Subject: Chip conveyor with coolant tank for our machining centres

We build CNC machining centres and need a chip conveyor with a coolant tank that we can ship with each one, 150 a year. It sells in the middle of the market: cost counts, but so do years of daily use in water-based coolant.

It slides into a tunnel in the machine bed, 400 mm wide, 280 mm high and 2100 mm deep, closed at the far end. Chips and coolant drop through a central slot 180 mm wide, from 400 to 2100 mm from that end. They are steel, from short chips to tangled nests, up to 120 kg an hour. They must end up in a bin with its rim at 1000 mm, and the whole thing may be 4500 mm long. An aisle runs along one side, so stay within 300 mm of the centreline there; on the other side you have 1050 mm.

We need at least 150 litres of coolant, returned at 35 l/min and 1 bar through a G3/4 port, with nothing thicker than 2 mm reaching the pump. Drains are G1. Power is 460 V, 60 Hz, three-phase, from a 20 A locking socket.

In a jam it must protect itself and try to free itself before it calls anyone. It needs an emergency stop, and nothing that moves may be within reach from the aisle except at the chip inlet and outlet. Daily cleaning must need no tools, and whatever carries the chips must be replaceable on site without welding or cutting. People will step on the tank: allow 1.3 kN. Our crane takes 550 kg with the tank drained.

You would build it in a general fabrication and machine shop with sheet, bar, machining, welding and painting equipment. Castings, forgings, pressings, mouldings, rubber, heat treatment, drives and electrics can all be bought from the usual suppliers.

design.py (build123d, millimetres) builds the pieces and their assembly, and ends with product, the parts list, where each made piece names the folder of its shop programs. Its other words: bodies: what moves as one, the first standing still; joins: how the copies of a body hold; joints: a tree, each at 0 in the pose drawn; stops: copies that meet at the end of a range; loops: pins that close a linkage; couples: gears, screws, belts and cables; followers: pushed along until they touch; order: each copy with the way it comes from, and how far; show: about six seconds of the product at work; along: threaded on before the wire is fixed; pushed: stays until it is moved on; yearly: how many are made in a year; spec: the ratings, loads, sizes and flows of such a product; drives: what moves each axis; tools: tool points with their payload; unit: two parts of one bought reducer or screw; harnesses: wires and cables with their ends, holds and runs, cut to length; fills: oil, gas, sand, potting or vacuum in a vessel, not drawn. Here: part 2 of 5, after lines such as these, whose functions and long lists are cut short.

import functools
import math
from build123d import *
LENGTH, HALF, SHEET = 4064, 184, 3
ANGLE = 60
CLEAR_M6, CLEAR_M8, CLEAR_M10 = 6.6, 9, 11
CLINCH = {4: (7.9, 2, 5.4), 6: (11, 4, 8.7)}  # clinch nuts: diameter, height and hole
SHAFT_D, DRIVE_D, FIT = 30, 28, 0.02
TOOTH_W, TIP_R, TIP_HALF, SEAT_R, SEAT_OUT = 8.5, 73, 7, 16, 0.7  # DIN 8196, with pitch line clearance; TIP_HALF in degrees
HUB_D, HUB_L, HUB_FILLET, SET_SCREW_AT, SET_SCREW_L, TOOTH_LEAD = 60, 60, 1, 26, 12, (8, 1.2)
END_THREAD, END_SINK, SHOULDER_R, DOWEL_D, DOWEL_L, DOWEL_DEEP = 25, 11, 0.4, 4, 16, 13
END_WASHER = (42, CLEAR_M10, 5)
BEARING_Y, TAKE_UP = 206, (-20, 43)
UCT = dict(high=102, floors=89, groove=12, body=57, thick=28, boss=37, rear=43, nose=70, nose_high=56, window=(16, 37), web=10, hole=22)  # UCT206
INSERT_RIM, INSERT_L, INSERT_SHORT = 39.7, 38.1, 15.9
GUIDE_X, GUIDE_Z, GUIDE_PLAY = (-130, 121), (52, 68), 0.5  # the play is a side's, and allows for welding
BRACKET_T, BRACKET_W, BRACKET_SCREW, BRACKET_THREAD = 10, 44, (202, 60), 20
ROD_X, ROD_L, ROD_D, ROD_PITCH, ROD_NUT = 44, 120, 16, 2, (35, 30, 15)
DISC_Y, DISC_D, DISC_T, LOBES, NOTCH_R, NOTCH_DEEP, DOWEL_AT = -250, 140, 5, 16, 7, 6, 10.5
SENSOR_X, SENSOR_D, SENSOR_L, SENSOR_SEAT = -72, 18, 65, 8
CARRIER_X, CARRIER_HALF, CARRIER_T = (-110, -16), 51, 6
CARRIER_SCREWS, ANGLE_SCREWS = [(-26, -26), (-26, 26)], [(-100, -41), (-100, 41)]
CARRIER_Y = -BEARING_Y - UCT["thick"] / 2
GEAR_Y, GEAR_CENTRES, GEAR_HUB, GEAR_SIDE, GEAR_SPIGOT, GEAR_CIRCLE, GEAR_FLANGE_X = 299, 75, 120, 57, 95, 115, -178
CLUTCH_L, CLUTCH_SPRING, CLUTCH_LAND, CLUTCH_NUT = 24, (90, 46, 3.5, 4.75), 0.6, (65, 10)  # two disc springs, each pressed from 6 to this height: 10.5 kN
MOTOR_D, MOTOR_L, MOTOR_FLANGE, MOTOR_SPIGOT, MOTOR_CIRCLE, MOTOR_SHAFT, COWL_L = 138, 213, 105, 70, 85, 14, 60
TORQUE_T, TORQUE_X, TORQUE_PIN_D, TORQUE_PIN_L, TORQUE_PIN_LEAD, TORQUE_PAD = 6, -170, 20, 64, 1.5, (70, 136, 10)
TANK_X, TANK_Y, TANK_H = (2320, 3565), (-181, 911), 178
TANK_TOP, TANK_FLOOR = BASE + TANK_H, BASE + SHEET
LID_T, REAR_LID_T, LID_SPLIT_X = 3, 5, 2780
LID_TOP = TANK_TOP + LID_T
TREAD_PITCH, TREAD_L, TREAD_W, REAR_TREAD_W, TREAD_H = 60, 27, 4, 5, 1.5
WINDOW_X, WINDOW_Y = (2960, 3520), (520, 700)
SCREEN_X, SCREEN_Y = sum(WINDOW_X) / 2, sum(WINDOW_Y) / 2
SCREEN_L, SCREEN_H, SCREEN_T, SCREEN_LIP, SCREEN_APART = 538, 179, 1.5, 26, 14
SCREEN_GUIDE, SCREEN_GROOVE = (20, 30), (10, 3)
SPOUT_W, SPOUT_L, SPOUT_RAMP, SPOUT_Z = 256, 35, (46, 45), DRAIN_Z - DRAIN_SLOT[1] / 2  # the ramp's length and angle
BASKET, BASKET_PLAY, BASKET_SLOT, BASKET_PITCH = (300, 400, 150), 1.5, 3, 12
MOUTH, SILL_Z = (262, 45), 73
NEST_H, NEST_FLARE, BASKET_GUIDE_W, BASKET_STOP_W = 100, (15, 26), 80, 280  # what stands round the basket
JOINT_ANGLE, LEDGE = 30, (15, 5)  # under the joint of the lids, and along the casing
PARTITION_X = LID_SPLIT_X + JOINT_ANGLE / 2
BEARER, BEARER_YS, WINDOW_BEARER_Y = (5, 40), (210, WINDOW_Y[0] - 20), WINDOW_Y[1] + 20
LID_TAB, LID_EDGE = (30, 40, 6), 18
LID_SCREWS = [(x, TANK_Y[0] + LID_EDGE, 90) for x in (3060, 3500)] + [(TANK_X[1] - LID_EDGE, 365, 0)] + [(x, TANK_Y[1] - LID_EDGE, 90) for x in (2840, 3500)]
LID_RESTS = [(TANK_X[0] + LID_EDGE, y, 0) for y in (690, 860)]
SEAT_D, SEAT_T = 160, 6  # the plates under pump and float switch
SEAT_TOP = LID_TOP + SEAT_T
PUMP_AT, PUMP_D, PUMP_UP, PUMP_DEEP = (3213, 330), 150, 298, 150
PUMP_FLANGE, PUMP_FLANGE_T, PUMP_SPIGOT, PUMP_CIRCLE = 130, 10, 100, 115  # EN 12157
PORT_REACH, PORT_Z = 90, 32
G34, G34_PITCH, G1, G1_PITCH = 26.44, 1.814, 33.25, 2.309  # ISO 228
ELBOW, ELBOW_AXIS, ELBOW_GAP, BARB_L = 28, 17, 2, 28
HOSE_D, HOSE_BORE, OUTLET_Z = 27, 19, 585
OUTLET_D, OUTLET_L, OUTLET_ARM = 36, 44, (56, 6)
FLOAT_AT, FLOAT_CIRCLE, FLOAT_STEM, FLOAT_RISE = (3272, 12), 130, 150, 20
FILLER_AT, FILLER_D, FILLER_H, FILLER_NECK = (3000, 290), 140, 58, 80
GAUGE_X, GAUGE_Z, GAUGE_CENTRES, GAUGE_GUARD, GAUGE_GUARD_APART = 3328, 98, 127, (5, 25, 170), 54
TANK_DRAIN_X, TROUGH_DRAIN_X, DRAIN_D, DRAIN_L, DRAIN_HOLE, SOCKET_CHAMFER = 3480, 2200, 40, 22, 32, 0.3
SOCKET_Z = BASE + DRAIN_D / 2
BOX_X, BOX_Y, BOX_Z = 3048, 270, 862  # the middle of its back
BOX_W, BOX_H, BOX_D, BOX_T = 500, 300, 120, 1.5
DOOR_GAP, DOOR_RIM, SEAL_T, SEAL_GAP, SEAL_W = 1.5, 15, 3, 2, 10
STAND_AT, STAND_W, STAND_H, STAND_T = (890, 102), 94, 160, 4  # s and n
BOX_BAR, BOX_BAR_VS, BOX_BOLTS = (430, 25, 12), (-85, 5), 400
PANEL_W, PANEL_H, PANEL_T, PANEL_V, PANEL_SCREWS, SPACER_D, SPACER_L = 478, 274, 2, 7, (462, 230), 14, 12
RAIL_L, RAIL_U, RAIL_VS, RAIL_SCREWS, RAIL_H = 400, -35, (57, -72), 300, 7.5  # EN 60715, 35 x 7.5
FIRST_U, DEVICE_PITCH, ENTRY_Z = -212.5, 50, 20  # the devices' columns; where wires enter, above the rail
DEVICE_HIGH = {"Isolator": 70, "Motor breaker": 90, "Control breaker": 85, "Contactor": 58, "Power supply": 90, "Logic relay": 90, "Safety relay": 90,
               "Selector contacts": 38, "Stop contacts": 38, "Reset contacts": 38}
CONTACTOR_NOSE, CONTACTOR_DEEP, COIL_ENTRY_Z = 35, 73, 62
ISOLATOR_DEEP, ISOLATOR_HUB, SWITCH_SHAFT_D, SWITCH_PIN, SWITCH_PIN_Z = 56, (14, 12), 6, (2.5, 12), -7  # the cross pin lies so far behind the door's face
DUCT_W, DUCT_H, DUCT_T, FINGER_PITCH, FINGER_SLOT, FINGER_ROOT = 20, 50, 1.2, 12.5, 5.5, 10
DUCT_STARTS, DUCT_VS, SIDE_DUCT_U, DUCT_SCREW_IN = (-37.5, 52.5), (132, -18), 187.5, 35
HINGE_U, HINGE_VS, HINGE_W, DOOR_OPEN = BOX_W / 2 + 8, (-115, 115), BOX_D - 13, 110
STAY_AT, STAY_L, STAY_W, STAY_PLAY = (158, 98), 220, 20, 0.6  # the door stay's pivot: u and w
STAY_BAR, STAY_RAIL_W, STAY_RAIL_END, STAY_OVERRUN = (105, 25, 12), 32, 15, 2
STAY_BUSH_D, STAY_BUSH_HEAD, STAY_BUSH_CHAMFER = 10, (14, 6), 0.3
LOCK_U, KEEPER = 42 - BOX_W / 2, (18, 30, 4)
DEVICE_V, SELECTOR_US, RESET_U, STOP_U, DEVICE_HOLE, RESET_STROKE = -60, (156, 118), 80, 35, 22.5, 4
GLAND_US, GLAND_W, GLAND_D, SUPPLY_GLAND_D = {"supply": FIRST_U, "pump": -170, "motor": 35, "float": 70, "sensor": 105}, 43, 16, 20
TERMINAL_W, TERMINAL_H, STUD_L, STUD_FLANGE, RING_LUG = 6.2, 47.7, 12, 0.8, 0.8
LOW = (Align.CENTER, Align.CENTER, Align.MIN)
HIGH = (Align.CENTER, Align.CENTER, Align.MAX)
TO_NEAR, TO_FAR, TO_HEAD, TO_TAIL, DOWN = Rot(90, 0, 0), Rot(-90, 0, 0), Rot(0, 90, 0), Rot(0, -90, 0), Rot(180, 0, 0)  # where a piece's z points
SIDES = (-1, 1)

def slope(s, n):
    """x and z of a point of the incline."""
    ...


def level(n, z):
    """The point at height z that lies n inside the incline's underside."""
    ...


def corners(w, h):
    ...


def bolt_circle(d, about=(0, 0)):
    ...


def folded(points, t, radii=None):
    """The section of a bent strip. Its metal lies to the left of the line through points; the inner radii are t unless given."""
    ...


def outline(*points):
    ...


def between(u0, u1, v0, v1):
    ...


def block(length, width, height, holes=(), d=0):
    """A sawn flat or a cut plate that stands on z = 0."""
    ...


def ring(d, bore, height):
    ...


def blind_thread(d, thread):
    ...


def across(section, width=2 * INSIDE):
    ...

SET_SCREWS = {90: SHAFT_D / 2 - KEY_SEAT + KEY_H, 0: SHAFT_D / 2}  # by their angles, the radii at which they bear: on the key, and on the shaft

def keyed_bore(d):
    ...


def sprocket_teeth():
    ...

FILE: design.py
def make_sprocket():
    """The teeth lie about z = 0, the hub points to +z, the keyway to +y"""
    run, fall = TOOTH_LEAD
    with BuildPart() as sprocket:
        extrude(sprocket_teeth(), TOOTH_W / 2, both=True)
        with BuildSketch(Plane.XZ):  # the tips narrow, to lead into the chain
            add(outline(*[(r, s * z) for s in SIDES for r, z in [(0, TOOTH_W / 2), (TIP_R - run, TOOTH_W / 2), (TIP_R + run, TOOTH_W / 2 - 2 * fall)][::-s]]))
        revolve(mode=Mode.INTERSECT)
        Cylinder(HUB_D / 2, HUB_L - TOOTH_W / 2, align=LOW)
        fillet(sprocket.edges().filter_by(GeomType.CIRCLE).sort_by_distance((0, HUB_D / 2, TOOTH_W / 2))[0], HUB_FILLET)
        Hole(SHAFT_D / 2)
        chamfer([*sprocket.edges().group_by(Axis.Z)[-1], sprocket.edges().group_by(Axis.Z)[0].sort_by_distance((0, 0, 0))[0]], 1)
        extrude(keyed_bore(SHAFT_D), HUB_L, both=True, mode=Mode.SUBTRACT)
        with Locations(*[Rot(0, 0, a) * Pos(0, 0, SET_SCREW_AT) * TO_HEAD for a in SET_SCREWS]):  # M8
            Cylinder(4, HUB_D, align=LOW, mode=Mode.SUBTRACT)
    return sprocket.part


def make_signal_disc():
    with BuildPart() as disc:
        with BuildSketch() as face:
            Circle(DISC_D / 2)
            with PolarLocations(DISC_D / 2 + NOTCH_R - NOTCH_DEEP, LOBES, 180 / LOBES):
                Circle(NOTCH_R, mode=Mode.SUBTRACT)
            fillet([v for v in face.vertices() if Vector(v).length > DISC_D / 2 - 0.1 and abs(v.Y) > 0.1], 4)
            Circle(CLEAR_M10 / 2 - 0.25, mode=Mode.SUBTRACT)
            with Locations((DOWEL_AT, 0)):
                Circle(DOWEL_D / 2 + 0.05, mode=Mode.SUBTRACT)
        extrude(amount=DISC_T)
    return disc.part


def make_end_washer():
    return ring(*END_WASHER)


def make_take_up_guide():
    """The upper guide of the far side: along x about its middle, its back on the wall at y = 0, the shaft at z = 0. Both ends are tapped M8."""
    a, b = (BEARING_Y - HALF + s * (UCT["groove"] / 2 - GUIDE_PLAY) for s in SIDES)
    tongue, (low, high), length = UCT["floors"] / 2 + GUIDE_PLAY, GUIDE_Z, GUIDE_X[1] - GUIDE_X[0]
    with BuildPart() as guide:
        with BuildSketch(Plane.YZ):
            add(outline((0, low), (a, low), (a, tongue), (b, tongue), (b, high), (0, high)))
        extrude(amount=length / 2, both=True)
        with Locations(*[Pos(e * length / 2, BRACKET_SCREW[0] - HALF, BRACKET_SCREW[1]) * Rot(0, 90 * e, 0) for e in SIDES]):
            add(blind_thread(8, BRACKET_THREAD), mode=Mode.SUBTRACT)
    return guide.part


def make_take_up_bracket():
    """Along x; its edge lies on the wall at y = 0."""
    with BuildPart() as bracket:
        with BuildSketch(Plane.YZ) as face:
            add(between(0.5, BRACKET_W, -GUIDE_Z[1] - 6, GUIDE_Z[1] + 6))
            fillet(face.vertices().group_by(Axis.X)[-1], 8)
            with Locations((BEARING_Y - HALF, 0)):
                Circle(ROD_D / 2 + 0.75, mode=Mode.SUBTRACT)
            with Locations(*[(BRACKET_SCREW[0] - HALF, e * BRACKET_SCREW[1]) for e in SIDES]):
                Circle(CLEAR_M8 / 2, mode=Mode.SUBTRACT)
        extrude(amount=BRACKET_T)
    return bracket.part


def make_rod_nut():  # tapped M16
    """It bridges the housing's cored hole and can't turn in the window. The rod is locked by screwing it hard against the window's back."""
    return block(*ROD_NUT, [(0, 0)], ROD_D)


def make_take_up_housing():
    """UCT206 with its outer ring: the shaft along z, the nose toward +x, two M6 holes in the face at +z."""
    with BuildPart() as housing:
        Box(UCT["body"], UCT["high"], UCT["thick"])
        with BuildSketch() as nose:
            add(between(0, UCT["nose"], -UCT["nose_high"] / 2, UCT["nose_high"] / 2))
            fillet(nose.vertices().group_by(Axis.X)[-1], 5)
            Circle(UCT["rear"])
            add(between(UCT["nose"] - UCT["web"] - UCT["window"][0], UCT["nose"] - UCT["web"], -UCT["window"][1] / 2, UCT["window"][1] / 2), mode=Mode.SUBTRACT)
        extrude(amount=UCT["thick"] / 2, both=True)
        with GridLocations(0, UCT["high"], 1, 2):
            Box(UCT["body"], UCT["high"] - UCT["floors"], UCT["groove"], mode=Mode.SUBTRACT)
        with Locations(Pos(UCT["nose"], 0, 0) * TO_HEAD):
            Cylinder(UCT["boss"] / 2, UCT["web"], align=HIGH)
            Hole(UCT["hole"] / 2, UCT["web"])
        with Locations(TO_TAIL):  # grease nipple
            Cylinder(3.5, UCT["rear"] + 5, align=LOW)
            Cylinder(2.5, UCT["rear"] + 11, align=LOW)
        Hole(INSERT_RIM / 2 + 0.05)
        with Locations(*[(0, 0, s * UCT["thick"] / 2) for s in SIDES]):  # down to the seals
            Hole(30, 4.5)
        with Locations(*[(x, z, UCT["thick"] / 2) for x, z in CARRIER_SCREWS]):
            Hole(3, 12)
    return housing.part


INSERT_SCREWS = [Rot(0, 0, a) * Pos(SHAFT_D / 2 + 5, 0, INSERT_L - INSERT_SHORT - 4) * TO_HEAD for a in (60, 180)]


def make_bearing_inner_ring():
    with BuildPart() as inner:
        with Locations((0, 0, -INSERT_SHORT)):
            add(ring(INSERT_RIM, SHAFT_D, INSERT_L))
        with Locations(*INSERT_SCREWS):  # M6
            Hole(3, 6)
    return inner.part


def make_sensor_carrier():
    """It travels with the near bearing, so that the sensor keeps its gap."""
    with BuildPart() as carrier:
        with BuildSketch() as face:
            add(between(*CARRIER_X, -CARRIER_HALF, CARRIER_HALF))
            fillet(face.vertices(), 5)
            Circle(INSERT_RIM / 2 + 4, mode=Mode.SUBTRACT)
            with Locations(*CARRIER_SCREWS):
                Circle(CLEAR_M6 / 2, mode=Mode.SUBTRACT)
            with Locations(*ANGLE_SCREWS):
                Circle(3, mode=Mode.SUBTRACT)
        extrude(amount=CARRIER_T)
    return carrier.part


def make_sensor_bracket():
    x, z = SENSOR_X - SENSOR_SEAT, CARRIER_Y - CARRIER_T - DISC_Y
    with BuildPart() as bracket:
        add(across(folded([(CARRIER_X[0], 0), (x, 0), (x, z + 17)], SHEET), 2 * CARRIER_HALF))
        with BuildSketch(Plane.YZ.offset(x)):
            for s in SIDES:
                add(outline((s * CARRIER_HALF, z - 3), (s * CARRIER_HALF, z + 17), (s * 14, z + 17)))
            with Locations((0, z)):  # sensor M18
                Circle(SENSOR_D / 2 + 0.25)
        extrude(amount=-SHEET, mode=Mode.SUBTRACT)
        with Locations(*ANGLE_SCREWS):
            Hole(CLEAR_M6 / 2)
    return bracket.part


def make_rotation_sensor():
    """Its face lies at z = 0, its M12 socket toward +z."""
    with BuildPart() as sensor:
        for d, length in ((SENSOR_D, 46), (SENSOR_D - 1.4, SENSOR_L - 9), (12, SENSOR_L)):
            Cylinder(d / 2, length, align=LOW)
    return sensor.part


def make_sensor_plug():
    """An angled M12 plug: its mouth at z = 0, its cable toward -x."""
    with BuildPart() as plug:
        Cylinder(7.5, 29, align=LOW)
        fillet(plug.edges().group_by(Axis.Z)[-1], 2)
        with Locations(Pos(0, 0, 21) * TO_TAIL):
            Cylinder(5, 26, align=LOW)
        Hole(6, 9)
    return plug.part


def make_torque_arm():  # the slot lets the drive follow the take-up
    middle, travel = TORQUE_X - sum(TAKE_UP) / 2, TAKE_UP[1] - TAKE_UP[0] + 4
    with BuildPart() as arm:
        with BuildSketch():
            Circle(GEAR_CIRCLE / 2 + 14)
            SlotCenterPoint(((middle - travel / 2) / 2, 0), (0, 0), TORQUE_PIN_D + 32)
            Circle(GEAR_SPIGOT / 2 + 0.2, mode=Mode.SUBTRACT)
            with Locations(*bolt_circle(GEAR_CIRCLE)):
                Circle(CLEAR_M8 / 2, mode=Mode.SUBTRACT)
            with Locations((middle, 0)):
                SlotCenterToCenter(travel, TORQUE_PIN_D + 0.6, mode=Mode.SUBTRACT)
        extrude(amount=TORQUE_T)
    return arm.part


def make_torque_pad():
    return block(*TORQUE_PAD, [(0, 0)], TORQUE_PIN_D + 0.3)


def make_torque_pin():
    with BuildPart() as pin:
        Cylinder(TORQUE_PIN_D / 2, TORQUE_PIN_L, align=LOW)
        chamfer(pin.edges().group_by(Axis.Z)[-1], TORQUE_PIN_LEAD)
    return pin.part


# The gearbox's pieces have the output along z, the machine's side toward +z, and y up
WORM = Pos(GEAR_FLANGE_X, -GEAR_CENTRES, 0) * TO_HEAD
WORM_R, WHEEL_R, SLEEVE_R, WORM_L = 19, 55.5, 22.5, 250
WHEEL_W, CONE_R, CONE_ANGLE, CONE_GAP, CONE_NECK_R = 30, 38, 25, 2, 30
SPRING_SEAT_Z = -GEAR_HUB / 2 - 2
OIL_PLUG_YS = (58, -35, -94)  # breather, level, drain


def make_gearbox_housing():
    with BuildPart() as housing:
        with BuildSketch() as case:
            add(between(-86, 86, -119, 86))
            fillet(case.vertices(), 14)
        extrude(amount=42, both=True)
        with Locations((0, 81), (0, -114)):  # feet
            Box(144, 10, 2 * GEAR_SIDE - 2)
        Cylinder(GEAR_CIRCLE / 2 + 11, 2 * GEAR_SIDE)
        Cylinder(GEAR_SPIGOT / 2, GEAR_HUB - 1)
        with Locations(*[Pos(86, y, 0) * TO_HEAD for y in OIL_PLUG_YS]):
            add(hexagon(17, 7))
        with Locations(WORM):  # motor flange, neck and first stage
            Cylinder(MOTOR_FLANGE / 2, 10, align=LOW)
            Cylinder(30, 100, align=LOW)
            with Locations((0, 0, 40)):
                Cylinder(42, 52, align=LOW)
            Hole(MOTOR_SPIGOT / 2, 3)
            Cylinder(WORM_R + 0.2, WORM_L + 4.3, align=LOW, mode=Mode.SUBTRACT)
            with Locations(*bolt_circle(MOTOR_CIRCLE)):
                Hole(CLEAR_M6 / 2, 10)
        with Locations(*[(x, y, s * GEAR_SIDE) for x, y in bolt_circle(GEAR_CIRCLE) for s in SIDES]):
            Hole(4, 16)
        Cylinder(WHEEL_R + 2, WHEEL_W + 0.4, mode=Mode.SUBTRACT)
        Cylinder(CONE_NECK_R + 0.1, GEAR_HUB, align=HIGH, mode=Mode.SUBTRACT)
        Hole(SLEEVE_R + 0.1)
    return housing.part


def friction_cone(side, gap=CONE_GAP):
    """One of the two cones that the worm wheel is clamped between, and slips on in a jam."""
    small = CONE_R - (WHEEL_W / 2 - gap) * math.tan(math.radians(CONE_ANGLE))
    with BuildPart() as cone:
        with BuildSketch(Plane.XZ):
            add(outline((0, side * gap), (small, side * gap), (CONE_R, side * WHEEL_W / 2), (0, side * WHEEL_W / 2)))
        revolve()
    return cone.part


def make_gearbox_hollow_shaft():
    with BuildPart() as sleeve:
        with Locations((0, 0, GEAR_HUB / 2)):
            Cylinder(SLEEVE_R, GEAR_HUB + CLUTCH_L, align=HIGH)
            Cone(0, DRIVE_D / 2 + SHOULDER_R, DRIVE_D / 2 + SHOULDER_R, align=HIGH, mode=Mode.SUBTRACT)
        add(friction_cone(1))
        extrude(keyed_bore(DRIVE_D), GEAR_HUB, both=True, mode=Mode.SUBTRACT)
    return sleeve.part


def make_gearbox_wheel():
    with BuildPart() as wheel:
        Cylinder(WHEEL_R, WHEEL_W)
        for side in SIDES:
            add(friction_cone(side, 0), mode=Mode.SUBTRACT)
    return wheel.part


def make_clutch_cone():
    with BuildPart() as cone:
        add(friction_cone(-1))
        with Locations((0, 0, SPRING_SEAT_Z)):
            Cylinder(CONE_NECK_R, -SPRING_SEAT_Z - WHEEL_W / 2, align=LOW)
        Hole(SLEEVE_R + 0.05)
    return cone.part


def make_clutch_spring():  # two discs DIN 2093 B 90, as fitted; their rims meet on z = 0
    d, bore, t, high = CLUTCH_SPRING
    with BuildPart() as spring:
        with BuildSketch(Plane.XZ):
            add(outline((d / 2 - CLUTCH_LAND, 0), (d / 2, 0), (d / 2, t), (bore / 2, high), (bore / 2, high - t)))
            mirror(about=Plane.XZ)
        revolve()
    return spring.part


def make_clutch_nut():  # slotted self-locking nut M45 x 1.5; it sets the slip torque
    d, high = CLUTCH_NUT
    with BuildPart() as piece:
        add(ring(d, 2 * SLEEVE_R, high))
        with PolarLocations(d / 2, 4):
            Box(5, 6, high, align=LOW, mode=Mode.SUBTRACT)
    return piece.part


def make_gearbox_worm():
    with BuildPart() as worm:
        with Locations((0, 0, 4)):
            Cylinder(WORM_R, WORM_L, align=LOW)
        Hole(MOTOR_SHAFT / 2, 32)
        Box(5, MOTOR_SHAFT / 2 + 2.3, 32, align=(Align.CENTER, Align.MIN, Align.MIN), mode=Mode.SUBTRACT)
    return worm.part


def finned(d, fins=32):
    with BuildSketch() as section:
        Circle(d / 2 - 9)
        with PolarLocations(d / 2 - 6.1, fins):
            Rectangle(12, 2.5)
    return section.sketch


def terminal_box(side, high):
    """It stands on z = 0, with its lid and four screws on top."""
    with BuildPart() as box:
        with BuildSketch():
            RectangleRounded(side, side, 6)
        extrude(amount=high - 8)
        with BuildSketch(Plane.XY.offset(high - 8)):
            RectangleRounded(side + 3, side + 3, 7)
        extrude(amount=8)
        chamfer(box.edges().group_by(Axis.Z)[-1], 2)
        with Locations(*[(x, y, high) for x, y in corners(side - 14, side - 14)]):
            Hole(3.5, 2)
    return box.part


ROTOR_D, ROTOR_L, ROTOR_Z = 64, 60, -85
MOTOR_GLAND = (0, 86, -160)  # where its cable leaves, toward the fan end


def make_motor_housing():
    """IEC 71 B14: the flange's face at z = 0, the shaft toward +z, the terminal box toward +y."""
    with BuildPart() as motor:
        Cylinder(MOTOR_FLANGE / 2, 37, align=HIGH)
        Cylinder(MOTOR_SPIGOT / 2, 2.5, align=LOW)
        with BuildSketch(Plane.XY.offset(-37)):
            add(finned(MOTOR_D))
        extrude(amount=37 + COWL_L - MOTOR_L)
        with Locations(Pos(0, 52, -92) * TO_FAR):
            add(terminal_box(92, 60))
        with Locations(MOTOR_GLAND):
            Cylinder(10, 23, align=LOW)
        with Locations(*bolt_circle(MOTOR_CIRCLE)):
            Hole(3, 12)
        Hole(MOTOR_SHAFT / 2 + 0.1)
        with Locations((0, 0, ROTOR_Z)):
            Cylinder(ROTOR_D / 2 + 0.3, ROTOR_L + 0.2, mode=Mode.SUBTRACT)
    return motor.part


def fan_cowl(d, length, edge):
    """Its rim lies at z = 0."""
    with BuildPart() as cowl:
        Cylinder(d / 2, length, align=LOW)
        fillet(cowl.edges().group_by(Axis.Z)[-1], edge)
        offset(amount=-1.5, openings=cowl.faces().sort_by(Axis.Z)[0])
        with BuildSketch(Plane.XY.offset(length)):
            with PolarLocations(33, 16):
                Rectangle(26, 5)
        extrude(amount=-2, mode=Mode.SUBTRACT)
    return cowl.part


def make_motor_cowl():
    return fan_cowl(MOTOR_D, COWL_L, 8)


def vanes(d, high, count):
    with BuildPart() as wheel:
        Cylinder(13, high, align=LOW)
        with PolarLocations(d / 4 + 3, count):
            Box(d / 2 - 6, 2.5, high, align=LOW)
    return wheel.part


def make_motor_shaft():
    with BuildPart() as shaft:
        with Locations((0, 0, 30)):
            Cylinder(MOTOR_SHAFT / 2, MOTOR_L + 15, align=HIGH)
        with Locations((0, MOTOR_SHAFT / 2 - 0.5, 16)):
            Box(5, 5, 20)  # key
        with Locations((0, 0, ROTOR_Z)):
            Cylinder(ROTOR_D / 2, ROTOR_L)
        with Locations((0, 0, 15 - MOTOR_L)):
            add(vanes(110, 24, 7))
    return shaft.part


# ---------------------------------------------------------------- tank
# Floor, walls and lids have the x and y of the tank's plan, and stand on z = 0.


def make_tank_floor():
    heel = level(0, TANK_FLOOR)[0]
    with BuildPart() as floor:
        with BuildSketch() as plan:
            add(outline((heel, TANK_Y[0]), (TANK_X[1], TANK_Y[0]), (TANK_X[1], TANK_Y[1]), (TANK_X[0], TANK_Y[1]), (TANK_X[0], HALF), (heel, HALF)))
            fillet([plan.vertices().sort_by_distance(p)[0] for p in ((TANK_X[1], TANK_Y[0]), (TANK_X[0], TANK_Y[1]))], 2 * SHEET)
        extrude(amount=SHEET)
    return floor.part


def tank_wall(*points):
    with BuildPart() as wall:
        with BuildSketch():
            add(folded(points, SHEET))
        extrude(amount=TANK_H - SHEET)
    return wall.part


def make_tank_front_wall():
    heel, crown = level(0, TANK_FLOOR)[0], level(0, TANK_TOP)[0]
    with BuildPart() as wall:
        add(tank_wall((heel, TANK_Y[0]), (TANK_X[1], TANK_Y[0]), (TANK_X[1], TANK_Y[1])))
        with BuildSketch(Plane.XZ.offset(-TANK_Y[0])):  # it ends under the incline
            add(outline((heel, 0), (crown, TANK_H - SHEET), (heel, TANK_H - SHEET)))
            with Locations(*[(GAUGE_X, GAUGE_Z - TANK_FLOOR + e * GAUGE_CENTRES / 2) for e in SIDES]):
                Circle(5.25)
        extrude(amount=-SHEET, mode=Mode.SUBTRACT)
    return wall.part


def make_tank_back_wall():
    with BuildPart() as wall:
        add(tank_wall((TANK_X[1] - SHEET, TANK_Y[1]), (TANK_X[0], TANK_Y[1]), (TANK_X[0], HALF)))
        with BuildSketch(Plane.XZ.offset(-TANK_Y[1])):  # the drain is open down to the floor
            with Locations((TANK_DRAIN_X, SOCKET_Z - TANK_FLOOR)):
                Circle(DRAIN_HOLE / 2)
                Rectangle(4 * SHEET, DRAIN_HOLE, align=(Align.CENTER, Align.MAX))
        extrude(amount=SHEET, mode=Mode.SUBTRACT)
    return wall.part


def make_tank_partition():
    y = SCREEN_Y + SHEET / 2
    return tank_wall((WINDOW_X[0], y), (PARTITION_X, y), (PARTITION_X, HALF))


def make_tank_baffle():
    return block(TANK_X[1] - SHEET - WINDOW_X[1], SHEET, TANK_H - SHEET)


def make_screen_guide():
    """Its back lies at x = 0, its grooves open toward +x"""
    with BuildPart() as guide:
        with BuildSketch():
            Rectangle(*SCREEN_GUIDE, align=(Align.MIN, Align.CENTER))
            with Locations(*[(SCREEN_GUIDE[0], s * SCREEN_APART / 2) for s in SIDES]):
                Rectangle(*SCREEN_GROOVE, align=(Align.MAX, Align.CENTER), mode=Mode.SUBTRACT)
        extrude(amount=TANK_H - SHEET - 5)
    return guide.part


def make_lid_bearer():
    return block(TANK_X[1] - 2 * SHEET - PARTITION_X, *BEARER)


def make_window_bearer():  # the lid behind the screens bears a foot
    return block(TANK_X[1] - SHEET - PARTITION_X, *BEARER)


def make_joint_angle():
    """Both lids lie on it. Its heel runs along y through the origin"""
    with BuildPart() as angle:
        with BuildSketch(Plane.XZ):
            Rectangle(JOINT_ANGLE, SHEET, align=Align.MIN)
            Rectangle(SHEET, JOINT_ANGLE, align=Align.MIN)
        extrude(amount=(TANK_Y[1] - SHEET - HALF) / 2, both=True)
    return angle.part


def make_lid_ledge():
    return block(PARTITION_X - JOINT_ANGLE - TANK_X[0] - 2 * LID_EDGE, *LEDGE)


def make_drain_spout():
    """A ramp from the casing's slots up over the basket's sill. Its upper face starts at the origin"""
    with BuildPart() as ramp:
        Box(SPOUT_W, SPOUT_RAMP[0], SHEET, align=(Align.CENTER, Align.MIN, Align.MAX))
    return ramp.part


def make_spout_cheek():
    """It closes the spout's side, and its top leads the basket in. Its back lies at y = 0"""
    low, knee, (out, up) = SPOUT_Z - 2 * SHEET, TANK_FLOOR + NEST_H, NEST_FLARE
    with BuildPart() as cheek:
        with BuildSketch(Plane.YZ):
            add(outline((0, low), (SPOUT_L, low), (SPOUT_L, knee), (SPOUT_L - out, knee + up), (0, knee + up)))
        extrude(amount=SHEET / 2, both=True)
    return cheek.part


def flared_guide(width):
    """It leads the basket to its seat; its face lies at x = 0"""
    return across(folded([(0, 0), (0, NEST_H), (-NEST_FLARE[0], NEST_H + NEST_FLARE[1])], SHEET), width)


def make_basket_guide():
    return flared_guide(BASKET_GUIDE_W)


def make_basket_stop():  # it keeps the basket at the spout, and shuts the mouth that isn't in use
    return flared_guide(BASKET_STOP_W)


def make_lid_tab():  # tapped M6
    return block(*LID_TAB, [(0, 0)], 6)


def make_gauge_guard():
    return block(*GAUGE_GUARD)


def socket(d, thread, length):
    """A turned weld-on piece; the thread's mouth at the top is chamfered."""
    with BuildPart() as piece:
        add(ring(d, thread, length))
        chamfer(piece.edges().group_by(Axis.Z)[-1], SOCKET_CHAMFER)
    return piece.part


def make_drain_socket():  # G1
    return socket(DRAIN_D, G1, DRAIN_L)


def screen(slot, pitch):
    """Slotted sheet that stands on z = 0; it is lifted by the lip at +y."""
    with BuildPart() as sheet:
        with BuildSketch(Plane.YZ):
            add(folded([(SCREEN_LIP, SCREEN_H), (-SCREEN_T / 2, SCREEN_H), (-SCREEN_T / 2, 0)], SCREEN_T))
        extrude(amount=SCREEN_L / 2, both=True)
        with Locations(Pos(0, 0, 72) * TO_NEAR):
            with GridLocations(pitch, 56, (SCREEN_L - 40) // pitch, 2):
                Box(slot, 50, 2 * SCREEN_T, mode=Mode.SUBTRACT)
    return sheet.part


def make_coarse_screen():
    return screen(2, 8)


def make_fine_screen():
    return screen(1.5, 6)


def tray(length, width, high, t):
    """Sheet with four sides folded up from z = 0, to these outer sizes."""
    with BuildPart() as piece:
        for plane, a, b in ((Plane.XZ, length, width), (Plane.YZ, width, length)):
            with BuildSketch(plane):
                add(folded([(-a / 2, high), (-a / 2, 0), (a / 2, 0), (a / 2, high)], t))
            extrude(amount=b / 2 - 2.5 * t, both=True)
            with BuildSketch(plane):
                for u in (-a / 2, a / 2 - t):
                    add(between(u, u + t, 2.5 * t, high))
            extrude(amount=b / 2 - t - 0.2, both=True)
    return piece.part


def make_chip_basket():
    """It fits either way round, and drains through its floor as it is lifted"""
    length, width, high = BASKET
    with BuildPart() as basket:
        add(tray(length, width, high, SCREEN_T))
        with BuildSketch(Plane.XZ):  # a mouth at each end
            with Locations((0, SILL_Z - TANK_FLOOR + MOUTH[1] / 2)):
                RectangleRounded(*MOUTH, SHEET)
        extrude(amount=width, both=True, mode=Mode.SUBTRACT)
        with Locations((0, 0, 55)):  # slots in both sides
            with GridLocations(length, BASKET_PITCH, 2, (width - 40) // BASKET_PITCH):
                Box(4 * SCREEN_T, BASKET_SLOT, 80, mode=Mode.SUBTRACT)
        with GridLocations(BASKET_PITCH, 120, (length - 40) // BASKET_PITCH, 3):  # and in the floor
            Box(BASKET_SLOT, 100, 4 * SCREEN_T, mode=Mode.SUBTRACT)
        with BuildSketch(Plane.YZ):  # hand holes
            with Locations((0, high - 25)):
                SlotOverall(100, 26)
        extrude(amount=length, both=True, mode=Mode.SUBTRACT)
    return basket.part


LID_HEEL = (level(0, LID_TOP + TREAD_H)[0] + 2, HALF + 2)  # the corner that goes round the incline
GRIP_HOLES, GRIP_HOLE_D = [(2550, 270), (2550, 830)], 28  # one for each hand, clear of the middle, where a foot bends the lid most
FRONT_TREAD = dict(x=(LID_SPLIT_X, TANK_X[1]), y=TANK_Y, windows=[(WINDOW_X, WINDOW_Y), ((0, LID_HEEL[0]), (-HALF, LID_HEEL[1]))],
                   rounds=[(PUMP_AT, SEAT_D), (FLOAT_AT, SEAT_D), (FILLER_AT, FILLER_D), *[(p[:2], 12) for p in LID_SCREWS]])
REAR_TREAD = dict(x=(TANK_X[0], LID_SPLIT_X), y=(LID_HEEL[1], TANK_Y[1]), windows=[], rounds=[*[(p, GRIP_HOLE_D) for p in GRIP_HOLES], *[(p[:2], 12) for p in LID_RESTS]])


def tread_places(x, y, windows, rounds):
    """x, y and angle of each rib of a lid's tread. Seats and edges stay plain."""
    half, reach = TREAD_PITCH / 2, TREAD_L / 2 + 8.5
    grid = [(TANK_X[1] - half * (i + 1), TANK_Y[0] + half * (j + 1), 45 if i % 2 else -45)
            for i in range(int((TANK_X[1] - TANK_X[0]) / half)) for j in range(i % 2, int((TANK_Y[1] - TANK_Y[0]) / half), 2)]
    within = lambda p, xs, ys, more: xs[0] - more < p[0] < xs[1] + more and ys[0] - more < p[1] < ys[1] + more
    return [p for p in grid if within(p, x, y, -reach) and not any(within(p, *w, reach) for w in windows) and all(math.dist(p[:2], at) > d / 2 + reach for at, d in rounds)]


def tread_plate(plan, places, t, rib_w):
    """The ribs are embossed on the punch press"""
    with BuildPart() as rib:
        with BuildSketch():
            Rectangle(TREAD_L + 2 * TREAD_H, rib_w + 2 * TREAD_H)
        extrude(amount=TREAD_H, taper=45)
    with BuildPart() as lid:
        extrude(plan, t, dir=(0, 0, 1))
        for z, mode in ((t, Mode.ADD), (0, Mode.SUBTRACT)):
            with Locations(*[Pos(x, y, z) * Rot(0, 0, a) for x, y, a in places]):
                add(rib.part, clean=False, mode=mode)
    return lid.part


def front_lid_plan():
    with BuildSketch() as plan:
        add(outline((LID_HEEL[0], TANK_Y[0]), (TANK_X[1], TANK_Y[0]), (TANK_X[1], TANK_Y[1]), (LID_SPLIT_X + 0.25, TANK_Y[1]), (LID_SPLIT_X + 0.25, LID_HEEL[1]), LID_HEEL))
        fillet(plan.vertices().group_by(Axis.X)[-1], 2 * SHEET)
        add(between(*WINDOW_X, *WINDOW_Y), mode=Mode.SUBTRACT)
        for places, d in (([PUMP_AT], PUMP_SPIGOT + 1), ([FLOAT_AT], 60), ([FILLER_AT], FILLER_NECK), (LID_NUTS, CLINCH[6][2]), ([p[:2] for p in LID_SCREWS], CLEAR_M6)):
            with Locations(*places):
                Circle(d / 2, mode=Mode.SUBTRACT)
    return plan.sketch


def make_front_lid():
    return tread_plate(front_lid_plan(), tread_places(**FRONT_TREAD), LID_T, TREAD_W)


def rear_lid_plan():
    with BuildSketch() as plan:
        add(between(TANK_X[0], LID_SPLIT_X - 0.25, LID_HEEL[1], TANK_Y[1]))
        fillet(plan.vertices().group_by(Axis.X)[0], 2 * SHEET)
        with Locations(*GRIP_HOLES):
            Circle(GRIP_HOLE_D / 2, mode=Mode.SUBTRACT)
        with Locations(*[p[:2] for p in LID_RESTS]):  # it drops over two screw heads
            Circle(5.5, mode=Mode.SUBTRACT)
    return plan.sketch


def make_rear_lid():
    return tread_plate(rear_lid_plan(), tread_places(**REAR_TREAD), REAR_LID_T, REAR_TREAD_W)


PUMP_COWL_Z, VOLUTE_H, RISER_X, PUMP_GLAND = 212, 40, -36, (-59, 94, 100)


def make_pump_plate():
    with BuildPart() as plate:
        add(ring(SEAT_D, PUMP_SPIGOT + 1, SEAT_T))
        with Locations(*bolt_circle(PUMP_CIRCLE)):
            Hole(CLEAR_M6 / 2)
    return plate.part


def make_pump_housing():
    """The flange's underside lies at z = 0, the outlet toward -x, the terminal box toward +y."""
    with BuildPart() as pump:
        with BuildSketch(Plane.XZ):  # volute, stem, spigot, flange, lantern and end shield
            add(outline((0, -PUMP_DEEP), (48, -PUMP_DEEP), (48, VOLUTE_H - PUMP_DEEP), (18, VOLUTE_H - PUMP_DEEP), (18, -5), (PUMP_SPIGOT / 2, -5), (PUMP_SPIGOT / 2, 0),
                        (PUMP_FLANGE / 2, 0), (PUMP_FLANGE / 2, PUMP_FLANGE_T), (44, PUMP_FLANGE_T), (44, 46), (PUMP_D / 2 - 8, 58), (PUMP_D / 2 - 8, 72), (0, 72)))
        revolve()
        with BuildSketch(Plane.XY.offset(72)):
            add(finned(PUMP_D))
        extrude(amount=PUMP_COWL_Z - 72)
        with Locations(Pos(0, 54, PUMP_GLAND[2]) * TO_FAR):
            add(terminal_box(72, 68))
        with Locations(Pos(PUMP_GLAND) * TO_HEAD):
            Cylinder(10, 24, align=LOW)
        with Locations((RISER_X, 0, 0)):
            Cylinder(11.5, PUMP_DEEP - VOLUTE_H, align=HIGH)
        with Locations(Pos(0, 0, PORT_Z) * TO_TAIL):
            Cylinder(G34 / 2 + 5, PORT_REACH, align=LOW)
        with Locations((0, 0, -PUMP_DEEP)):  # the coolant's way: intake, volute, riser, port
            Hole(20, 8)
            with Locations((0, 0, 8)):
                Cylinder(44.5, VOLUTE_H - 16, align=LOW, mode=Mode.SUBTRACT)
            with Locations((RISER_X, 0, 20)):
                Cylinder(8, PUMP_DEEP + PORT_Z - 11, align=LOW, mode=Mode.SUBTRACT)
        with Locations(Pos(-PORT_REACH, 0, PORT_Z) * TO_TAIL):
            Hole(G34 / 2, 17)
            Hole(8.5, PORT_REACH + RISER_X)
        with Locations(*bolt_circle(PUMP_CIRCLE)):
            Hole(3.5, PUMP_FLANGE_T)
        Hole(MOTOR_SHAFT / 2 + 0.1)
    return pump.part


def make_pump_cowl():
    return fan_cowl(PUMP_D, PUMP_UP - PUMP_COWL_Z, 22)


def make_pump_rotor():
    with BuildPart() as rotor:
        with Locations((0, 0, 14 - PUMP_DEEP)):
            Cylinder(MOTOR_SHAFT / 2, PUMP_DEEP + PUMP_UP - 44, align=LOW)
            add(vanes(82, 11, 6))
            with Locations((0, 0, 11)):
                Cylinder(33, 3, align=LOW)
        with Locations((0, 0, PUMP_UP - 54)):
            add(vanes(110, 24, 7))
    return rotor.part


def make_hose_elbow():
    """R3/4 toward -z, the tail toward +x."""
    with BuildPart() as elbow:
        Box(ELBOW, ELBOW, ELBOW_AXIS + ELBOW / 2, align=LOW)
        chamfer(elbow.edges().filter_by(Axis.Z), 3)
        Cylinder(G34 / 2, 16.5, align=HIGH)
        with Locations(Pos(0, 0, ELBOW_AXIS) * TO_HEAD):
            Cylinder(HOSE_BORE / 2 + 0.25, ELBOW / 2 + BARB_L, align=LOW)
            Cylinder(7.75, ELBOW + BARB_L, align=LOW, mode=Mode.SUBTRACT)
        with Locations((0, 0, ELBOW_AXIS + 8.5)):
            Cylinder(8.5, 2 * ELBOW, align=HIGH, mode=Mode.SUBTRACT)
    return elbow.part


HOSE_ENDS = (SEAT_TOP + PORT_Z + ELBOW / 2 + 1, OUTLET_Z - ELBOW / 2 - 1)


def make_delivery_hose():
    return ring(HOSE_D, HOSE_BORE, HOSE_ENDS[1] - HOSE_ENDS[0])


def make_hose_clip():
    with BuildPart() as clip:
        Cylinder(HOSE_D / 2 + 0.6, 9)
        with Locations(Pos(-HOSE_D / 2 - 4, 0, 0) * TO_NEAR):
            Cylinder(4, 20)
        Hole(HOSE_D / 2 - 0.2)
    return clip.part


def make_outlet_socket():  # G3/4 at both ends; the machine tool's line goes in here
    return socket(OUTLET_D, G34, OUTLET_L)


def make_outlet_arm():
    with BuildPart() as arm:
        with BuildSketch():
            add(between(-OUTLET_ARM[0] / 2, OUTLET_ARM[0] / 2, HALF - PUMP_AT[1], 0))
            Circle(OUTLET_ARM[0] / 2)
            Circle(OUTLET_D / 2 + 0.15, mode=Mode.SUBTRACT)
        extrude(amount=OUTLET_ARM[1] / 2, both=True)
    return arm.part


def make_switch_flange():  # tapped G1
    with BuildPart() as flange:
        add(ring(SEAT_D, G1, SEAT_T))
        with Locations(*bolt_circle(FLOAT_CIRCLE)):
            Hole(CLEAR_M6 / 2)
    return flange.part


FLOAT_L, FLOAT_HEAD, FLOAT_HEAD_Z, FLOAT_GLAND = 30, (58, 44), 38, (0, 49, 56)


def make_float_switch():
    """Its hexagon seats at z = 0."""
    with BuildPart() as switch:
        add(hexagon(41, 14))
        Cylinder(14, FLOAT_HEAD_Z, align=LOW)
        with Locations((0, 0, FLOAT_HEAD_Z)):
            Cylinder(FLOAT_HEAD[0] / 2, FLOAT_HEAD[1], align=LOW)
        fillet(switch.edges().group_by(Axis.Z)[-1], 6)
        with Locations(Pos(FLOAT_GLAND) * TO_NEAR):
            Cylinder(8, 24, align=LOW)
        Cylinder(G1 / 2, 14, align=HIGH)
        Cylinder(4, FLOAT_STEM, align=HIGH)
        with Locations((0, 0, -FLOAT_STEM - 1), (0, 0, FLOAT_L + FLOAT_RISE + 1 - FLOAT_STEM)):  # the float's stops
            Cylinder(8, 2)
    return switch.part


def make_float():
    return ring(29, 9, FLOAT_L)


def make_filler_cap():
    neck = FILLER_NECK / 2
    with BuildPart() as cap:
        with BuildSketch(Plane.XZ) as half:
            add(outline((0, FILLER_H), (FILLER_D / 2, FILLER_H - 10), (FILLER_D / 2, 0), (neck, 0), (neck, -16), (neck - 3, -20), (neck - 3, FILLER_H - 10), (0, FILLER_H - 4)))
            fillet(half.vertices().group_by(Axis.X)[-1].sort_by(Axis.Y)[-1], 30)
        revolve()
        with PolarLocations(FILLER_D / 2 + 7, 10):  # finger grips
            Hole(11)
    return cap.part


def make_level_gauge():
    """Its back lies at z = 0, its column along y."""
    with BuildPart() as gauge:
        with BuildSketch():
            RectangleRounded(35, GAUGE_CENTRES + 32, 8)
        extrude(amount=17)
        with Locations((0, 0, 17)):
            Box(17.5, GAUGE_CENTRES - 26, 4, mode=Mode.SUBTRACT)
        with GridLocations(0, GAUGE_CENTRES, 1, 2):
            Cylinder(5, 21, align=HIGH)
            with Locations((0, 0, 17)):
                add(hexagon(15, 5))
    return gauge.part


def make_drain_plug():  # DIN 908 G1
    return socket_screw(G1, 16, 39, 5, 17, 9)


# ---------------------------------------------------------------- control box
# Seen from its door: u (a piece's x) to the right, v (y) up, w (z) out from the box's back.

STAND = Pos(BOX_X - slope(*STAND_AT)[0], slope(*STAND_AT)[1] - BOX_Z, -BOX_BAR[2]) * Rot(0, 0, 90 - ANGLE)
BOX_PLACES = [(s * BOX_BOLTS / 2, v) for v in BOX_BAR_VS for s in SIDES]
PANEL_PLACES = [(u, v + PANEL_V) for u, v in corners(*PANEL_SCREWS)]
RIM_W = BOX_D - BOX_T - SEAL_GAP
PANEL_FACE = BOX_T + SPACER_L + PANEL_T
CAM_W, CAM_T = BOX_D - 16.2, 2
MAIN_AT = (FIRST_U, RAIL_VS[0])
STAY_BAR_X = BOX_W / 2 - BOX_T - STAY_BAR[0] / 2 - STAY_AT[0]  # its middle, from the pivot; it butts against the hinge's wall
# Each kind's upper and lower terminals, and their pitch
POLES = {"Isolator": ("1 3 5", "2 4 6", 14), "Motor breaker": ("1 3 5", "2 4 6", 14), "Control breaker": ("1 3", "2 4", 18), "Contactor": ("1 3 5", "2 4 6", 12),
         "Power supply": ("M1 M2 P1 P2", "L1 L2 PE", 7.5), "Logic relay": ("M P I1 I2 I3 I4 I5 I6 I7 I8", "13 14 24 34 43 44", 5),
         "Safety relay": ("A1 A2 S11 S12 S21 S22", "13 14 23 24 S33 S34", 5),
         "Selector contacts": ("", "13 14 24", 8), "Stop contacts": ("", "11 12 21 22", 6), "Reset contacts": ("", "13 14 X1 X2", 6)}
COIL_POLES = ("A1 21 22 31 32 A2", 7)  # a contactor's front tier

# Each breaker stands over its contactor. 460 V keeps to the first six columns; ducts and door carry 24 V and earth only.
SWITCHGEAR = {"Q0": ("Isolator-1", 0, 0), "Q1": ("Motor breaker-1", 0, 1), "Q2": ("Motor breaker-2", 0, 2), "F1": ("Control breaker-1", 0, 3), "G1": ("Power supply-1", 0, 4),
              "A1": ("Logic relay-1", 0, 6), "A2": ("Safety relay-1", 0, 7),
              "K1": ("Contactor-1", 1, 1), "K2": ("Contactor-2", 1, 2), "K3": ("Contactor-3", 1, 3), "K4": ("Contactor-4", 1, 4.1)}  # copy, rail and column
GEAR_US = {tag: FIRST_U + column * DEVICE_PITCH for tag, (_, _, column) in SWITCHGEAR.items()}
DOOR_GEAR = {"S1": ("Selector contacts-1", SELECTOR_US[0]), "S2": ("Selector contacts-2", SELECTOR_US[1]), "S3": ("Reset contacts-1", RESET_U), "S0": ("Stop contacts-1", STOP_U)}
STRIPS = {"X1": ("1 2 3 PE", GLAND_US["supply"]), "X2": ("PE", GEAR_US["K1"] - 26), "X3": ("PE", GEAR_US["K3"] + 26),
          "X4": ("1 2 3 PE", GLAND_US["motor"]), "X5": ("1 2", GLAND_US["float"]), "X6": ("1 2 3 4", GLAND_US["sensor"]), "X7": ("PE", 127), "X8": ("PE", 150)}
DUCT_LS = [*[SIDE_DUCT_U + DUCT_W / 2 - u for u in DUCT_STARTS], DUCT_VS[0] - DUCT_VS[1] - DUCT_W - 3]  # upper, lower, side
# Where wires leave the upper and the lower duct
DUCT_EXITS = [{f"{tag} upper": GEAR_US[tag] for tag in ("G1", "A1", "A2")},
              {**{f"{tag} lower": GEAR_US[tag] for tag in ("A1", "A2")}, **{f"{tag} upper": STRIPS[tag][1] for tag in ("X5", "X6", "X7", "X8")}}]


def in_a_row(names, pitch, middle=0):
    names = names.split()
    return {name: middle + (k - (len(names) - 1) / 2) * pitch for k, name in enumerate(names)}


def make_box_stand():
    foot = HALF - BOX_Y + BOX_BAR[2]
    return across(folded([(STAND_W / 2, foot), (STAND_W / 2, 0), (-STAND_W / 2, 0), (-STAND_W / 2, foot)], STAND_T), STAND_H)


def make_box_bar():  # tapped M6
    return block(*BOX_BAR, [(s * BOX_BOLTS / 2, 0) for s in SIDES], 6)


def make_control_box():
    with BuildPart() as box:
        add(tray(BOX_W, BOX_H, RIM_W, BOX_T))
        with Locations(*BOX_PLACES):
            Hole(CLEAR_M6 / 2)
        for cable, u in GLAND_US.items():
            with Locations(Pos(u, -BOX_H / 2, GLAND_W) * TO_NEAR):
                Hole((SUPPLY_GLAND_D if cable == "supply" else GLAND_D) / 2 + 0.2, BOX_T)
        with Locations(Pos(STAY_AT[0], -BOX_H / 2, STAY_AT[1]) * TO_NEAR):
            Hole(CLEAR_M6 / 2, BOX_T)
    return box.part


def make_box_door():
    """Its face lies at z = 0, its rim toward +z."""
    more = 2 * (DOOR_GAP + BOX_T)
    with BuildPart() as door:
        add(tray(BOX_W + more, BOX_H + more, DOOR_RIM, BOX_T))
        with BuildSketch():
            with Locations((LOCK_U, 0)):
                Circle(9.6)
                Rectangle(20, 16.2, mode=Mode.INTERSECT)
            with Locations((MAIN_AT[0], -MAIN_AT[1]), *[(u, -DEVICE_V) for _, u in DOOR_GEAR.values()]):
                Circle(DEVICE_HOLE / 2)
        extrude(amount=BOX_T, mode=Mode.SUBTRACT)
    return door.part


def make_door_seal():
    with BuildPart() as seal:
        with BuildSketch():
            Rectangle(BOX_W + DOOR_GAP, BOX_H + DOOR_GAP)
            Rectangle(BOX_W + DOOR_GAP - 2 * SEAL_W, BOX_H + DOOR_GAP - 2 * SEAL_W, mode=Mode.SUBTRACT)
        extrude(amount=SEAL_T)
    return seal.part


def stay_open():
    """With the door fully open: where the stay's free end stands in the rail, and how far the stay has swung."""
    pivot = Vector(STAY_AT[0] - HINGE_U, STAY_AT[1] - HINGE_W)
    shift = pivot.rotate(Axis.Z, DOOR_OPEN) - pivot
    lean = math.asin(-shift.Y / STAY_L)
    return shift.X - STAY_L * math.cos(lean), DOOR_OPEN + math.degrees(lean)


def make_stay_bar():
    return block(*STAY_BAR, [(-STAY_BAR_X, 0)], CLEAR_M6)


def make_stay_rail():
    """It stands on edge on the door; x counts from the stay's pivot. The slot's end stops the door."""
    shut, stop, door = -STAY_L - STAY_OVERRUN, stay_open()[0] - STAY_PLAY / 2, STAY_AT[1] + BOX_T - BOX_D
    with BuildPart() as rail:
        with BuildSketch() as shape:
            add(between(shut - STAY_RAIL_END, round(stop) + STAY_RAIL_END, door, door + STAY_RAIL_W))
            fillet(shape.vertices().group_by(Axis.Y)[-1], STAY_W / 2)
            SlotCenterPoint(((shut + stop) / 2, 0), (stop, 0), STAY_BUSH_D + STAY_PLAY, mode=Mode.SUBTRACT)
        extrude(amount=-SHEET)
    return rail.part


def make_door_stay():
    with BuildPart() as stay:
        with BuildSketch():
            SlotCenterPoint((-STAY_L / 2, 0), (0, 0), STAY_W)
        extrude(amount=SHEET)
        Hole((STAY_BUSH_D + STAY_PLAY) / 2)
        with Locations((-STAY_L, 0)):
            Hole(CLEAR_M6 / 2)
    return stay.part


def make_stay_bush():  # tapped M6
    """A shouldered nut: its bolt draws the shoulder's end tight on z = 0, and the sheet under its head stays free."""
    with BuildPart() as bush:
        Cylinder(STAY_BUSH_D / 2, SHEET + STAY_PLAY, align=LOW)
        with BuildSketch(Plane.XY.offset(SHEET + STAY_PLAY)):
            RegularPolygon(STAY_BUSH_HEAD[0] / 2, 6, major_radius=False)
        extrude(amount=STAY_BUSH_HEAD[1])
        Hole(3)
        chamfer(bush.edges().group_by(Axis.Z)[0], STAY_BUSH_CHAMFER)
    return bush.part


def make_panel_spacer():  # tapped M6
    return socket(SPACER_D, 6, SPACER_L)


def make_mounting_panel():  # rails and ducts screw into clinch nuts
    with BuildPart() as panel:
        with BuildSketch():
            with Locations((0, PANEL_V)):
                RectangleRounded(PANEL_W, PANEL_H, 4)
        extrude(amount=PANEL_T)
        with Locations(*PANEL_PLACES):
            Hole(CLEAR_M6 / 2)
        with Locations(*RAIL_PLACES, *DUCT_PLACES):
            Hole(CLINCH[4][2] / 2)
    return panel.part


def make_lock_keeper():
    return block(*KEEPER)


def make_din_rail():
    with BuildPart() as rail:
        with BuildSketch(Plane.YZ):
            add(outline((0, 0), (13.5, 0), (13.5, 6.5), (17.5, 6.5), (17.5, 7.5), (12.5, 7.5), (12.5, 1), (0, 1)))
            mirror(about=Plane.YZ)
        extrude(amount=RAIL_L / 2, both=True)
        with GridLocations(RAIL_SCREWS, 0, 2, 1):
            Hole(2.25)
    return rail.part


def rail_device(wide, high, deep, nose, shoulder, poles=("", "", 0), dials=(), window=None):
    """It hooks over a 35 mm rail along x whose face lies at z = 0; its terminals are at +y and -y. dials: x, y, diameter and height of what stands on its front."""
    *rows, pitch = poles
    with BuildPart() as device:
        with BuildSketch(Plane.YZ):
            add(outline((0, 0), (17.6, 0), (17.6, -1.1), (16.9, -1.1), (16.9, -5.5), (high / 2, -5.5), (high / 2, shoulder), (nose / 2, shoulder), (nose / 2, deep), (0, deep)))
            mirror(about=Plane.YZ)
        extrude(amount=wide / 2 - 0.1, both=True)
        if pitch:
            places, size = [(x, s) for names, s in zip(rows, (1, -1)) for x in in_a_row(names, pitch).values()], min(pitch - 1.4, 6)
            with Locations(*[(x, s * high / 2, ENTRY_Z) for x, s in places]):  # wire entries
                Box(size, 2, size, mode=Mode.SUBTRACT)
            with Locations(*[(x, s * (high + nose) / 4, shoulder) for x, s in places]):  # screw wells
                Hole(size / 2, 4)
        for x, y, d, height in dials:
            with Locations((x, y, deep)):
                Cylinder(d / 2, height / 3, align=LOW)
                Box(d / 4, d - 2, height, align=LOW)
        if window:
            with Locations((0, nose / 2 - window[1] / 2 - 3, deep)):
                Box(*window, 2, mode=Mode.SUBTRACT)
    return device.part


def make_isolator():
    with BuildPart() as isolator:
        add(rail_device(45, DEVICE_HIGH["Isolator"], ISOLATOR_DEEP, 36, 42, POLES["Isolator"]))
        with Locations((0, 0, ISOLATOR_DEEP)):
            Hole(ISOLATOR_HUB[0] / 2 + 0.05, ISOLATOR_HUB[1] + 0.1)
    return isolator.part


def make_isolator_shaft():
    """From the isolator's front at z = 0 into the handle on the door, which turns it by the cross pin."""
    pin = BOX_D + SWITCH_PIN_Z - PANEL_FACE - RAIL_H - ISOLATOR_DEEP
    with BuildPart() as shaft:
        Cylinder(ISOLATOR_HUB[0] / 2, ISOLATOR_HUB[1], align=HIGH)
        Cylinder(SWITCH_SHAFT_D / 2, pin + 4, align=LOW)
        chamfer(shaft.edges().group_by(Axis.Z)[-1], 2)
        with Locations(Pos(0, 0, pin) * TO_HEAD):
            Cylinder(SWITCH_PIN[0] / 2, SWITCH_PIN[1])
    return shaft.part


def make_motor_breaker():  # with its handle and its current dial
    return rail_device(45, DEVICE_HIGH["Motor breaker"], 75, 45, 50, POLES["Motor breaker"], [(5, -5, 28, 12), (-14, 14, 10, 2)])


def make_contactor():
    xs = in_a_row(*COIL_POLES).values()
    with BuildPart() as contactor:
        add(rail_device(45, DEVICE_HIGH["Contactor"], CONTACTOR_DEEP, CONTACTOR_NOSE, 42, POLES["Contactor"]))
        with Locations(*[(x, CONTACTOR_NOSE / 2, COIL_ENTRY_Z) for x in xs]):  # coil and auxiliary contacts
            Box(5, 2, 5, mode=Mode.SUBTRACT)
        with Locations(*[(x, CONTACTOR_NOSE / 2 - 6, CONTACTOR_DEEP) for x in xs]):
            Hole(3, 4)
        with Locations((0, -5, CONTACTOR_DEEP)):  # the armature's window
            Box(10, 14, 2, mode=Mode.SUBTRACT)
    return contactor.part


def make_control_breaker():
    with BuildPart() as breaker:
        add(rail_device(36, DEVICE_HIGH["Control breaker"], 68, 45, 44, POLES["Control breaker"]))
        with Locations(Pos(0, -4, 66) * Rot(-30, 0, 0)):  # the toggle of both poles
            Box(32, 4, 12, align=LOW)
    return breaker.part


def make_power_supply():
    return rail_device(36, DEVICE_HIGH["Power supply"], 85, 70, 70, POLES["Power supply"], [(8, 20, 6, 1)])


def make_logic_relay():  # with its display and keys
    return rail_device(54, DEVICE_HIGH["Logic relay"], 58, 45, 44, POLES["Logic relay"], [(x, -13, 7, 1.5) for x in (-15, -5, 5, 15)], (40, 22))


def make_safety_relay():  # with the window of its lamps
    return rail_device(36, DEVICE_HIGH["Safety relay"], 75, 45, 50, POLES["Safety relay"], window=(20, 8))


def terminal_bar(earth=False):
    """The current bar with its two clamps. An earth terminal's has feet that stand on the rail."""
    end = TERMINAL_H / 2 - 1
    with BuildPart() as bar:
        with BuildSketch(Plane.YZ):
            add(between(0, end, ENTRY_Z - 1, ENTRY_Z + 1))
            add(between(end - 6, end, ENTRY_Z - 5, ENTRY_Z + 7.5))
            if earth:
                add(between(13, 16, 0, ENTRY_Z))
            mirror(about=Plane.YZ)
        extrude(amount=1.5, both=True)
    return bar.part


def terminal(earth=False):
    with BuildPart() as housing:
        add(rail_device(TERMINAL_W, TERMINAL_H, 42, 33.4, 31.5, ("1", "1", TERMINAL_W)))
        add(terminal_bar(earth), mode=Mode.SUBTRACT)
    return housing.part


def make_end_stop():
    return rail_device(TERMINAL_W, 44, 28, 20, 20)


def duct(length, exits=()):
    """Slotted trunking along x. exits: x and side of the places where fingers are snapped out."""
    count = int(length / FINGER_PITCH / 2) * 2
    with BuildPart() as trunking:
        Box(length, DUCT_W, DUCT_H, align=LOW)
        with Locations((0, 0, DUCT_T)):
            Box(length, DUCT_W - 2 * DUCT_T, DUCT_H, align=LOW, mode=Mode.SUBTRACT)
        with Locations(*[(0, s * DUCT_W / 2, DUCT_H - 3) for s in SIDES]):  # the cover's grooves
            Box(length, 1.2, 1.6, mode=Mode.SUBTRACT)
        with Locations((0, 0, FINGER_ROOT)):
            with GridLocations(FINGER_PITCH, 0, count, 1):
                Box(FINGER_SLOT, DUCT_W, DUCT_H, align=LOW, mode=Mode.SUBTRACT)
            if exits:
                with Locations(*[(x, side * DUCT_W / 2) for x, side in exits]):
                    Box(DUCT_W, 4 * DUCT_T, DUCT_H, align=LOW, mode=Mode.SUBTRACT)
        with GridLocations(length - 2 * DUCT_SCREW_IN, 0, 2, 1):
            Hole(2.25)
    return trunking.part


def row_duct(row):
    exits = [(u, 1 if end.endswith("lower") else -1) for end, u in DUCT_EXITS[row].items()] + [(SIDE_DUCT_U, SIDES[row])]
    return duct(DUCT_LS[row], [(u - DUCT_STARTS[row] - DUCT_LS[row] / 2, side) for u, side in exits])


def duct_cover(length):
    edge = DUCT_W / 2
    with BuildPart() as cover:
        with BuildSketch(Plane.YZ):
            add(outline((0, 0), (edge, 0), (edge, -2.3), (edge - 0.5, -2.3), (edge, -3.7), (edge + 1, -3.7), (edge + 1, DUCT_T), (0, DUCT_T)))
            mirror(about=Plane.YZ)
        extrude(amount=length / 2, both=True)
    return cover.part
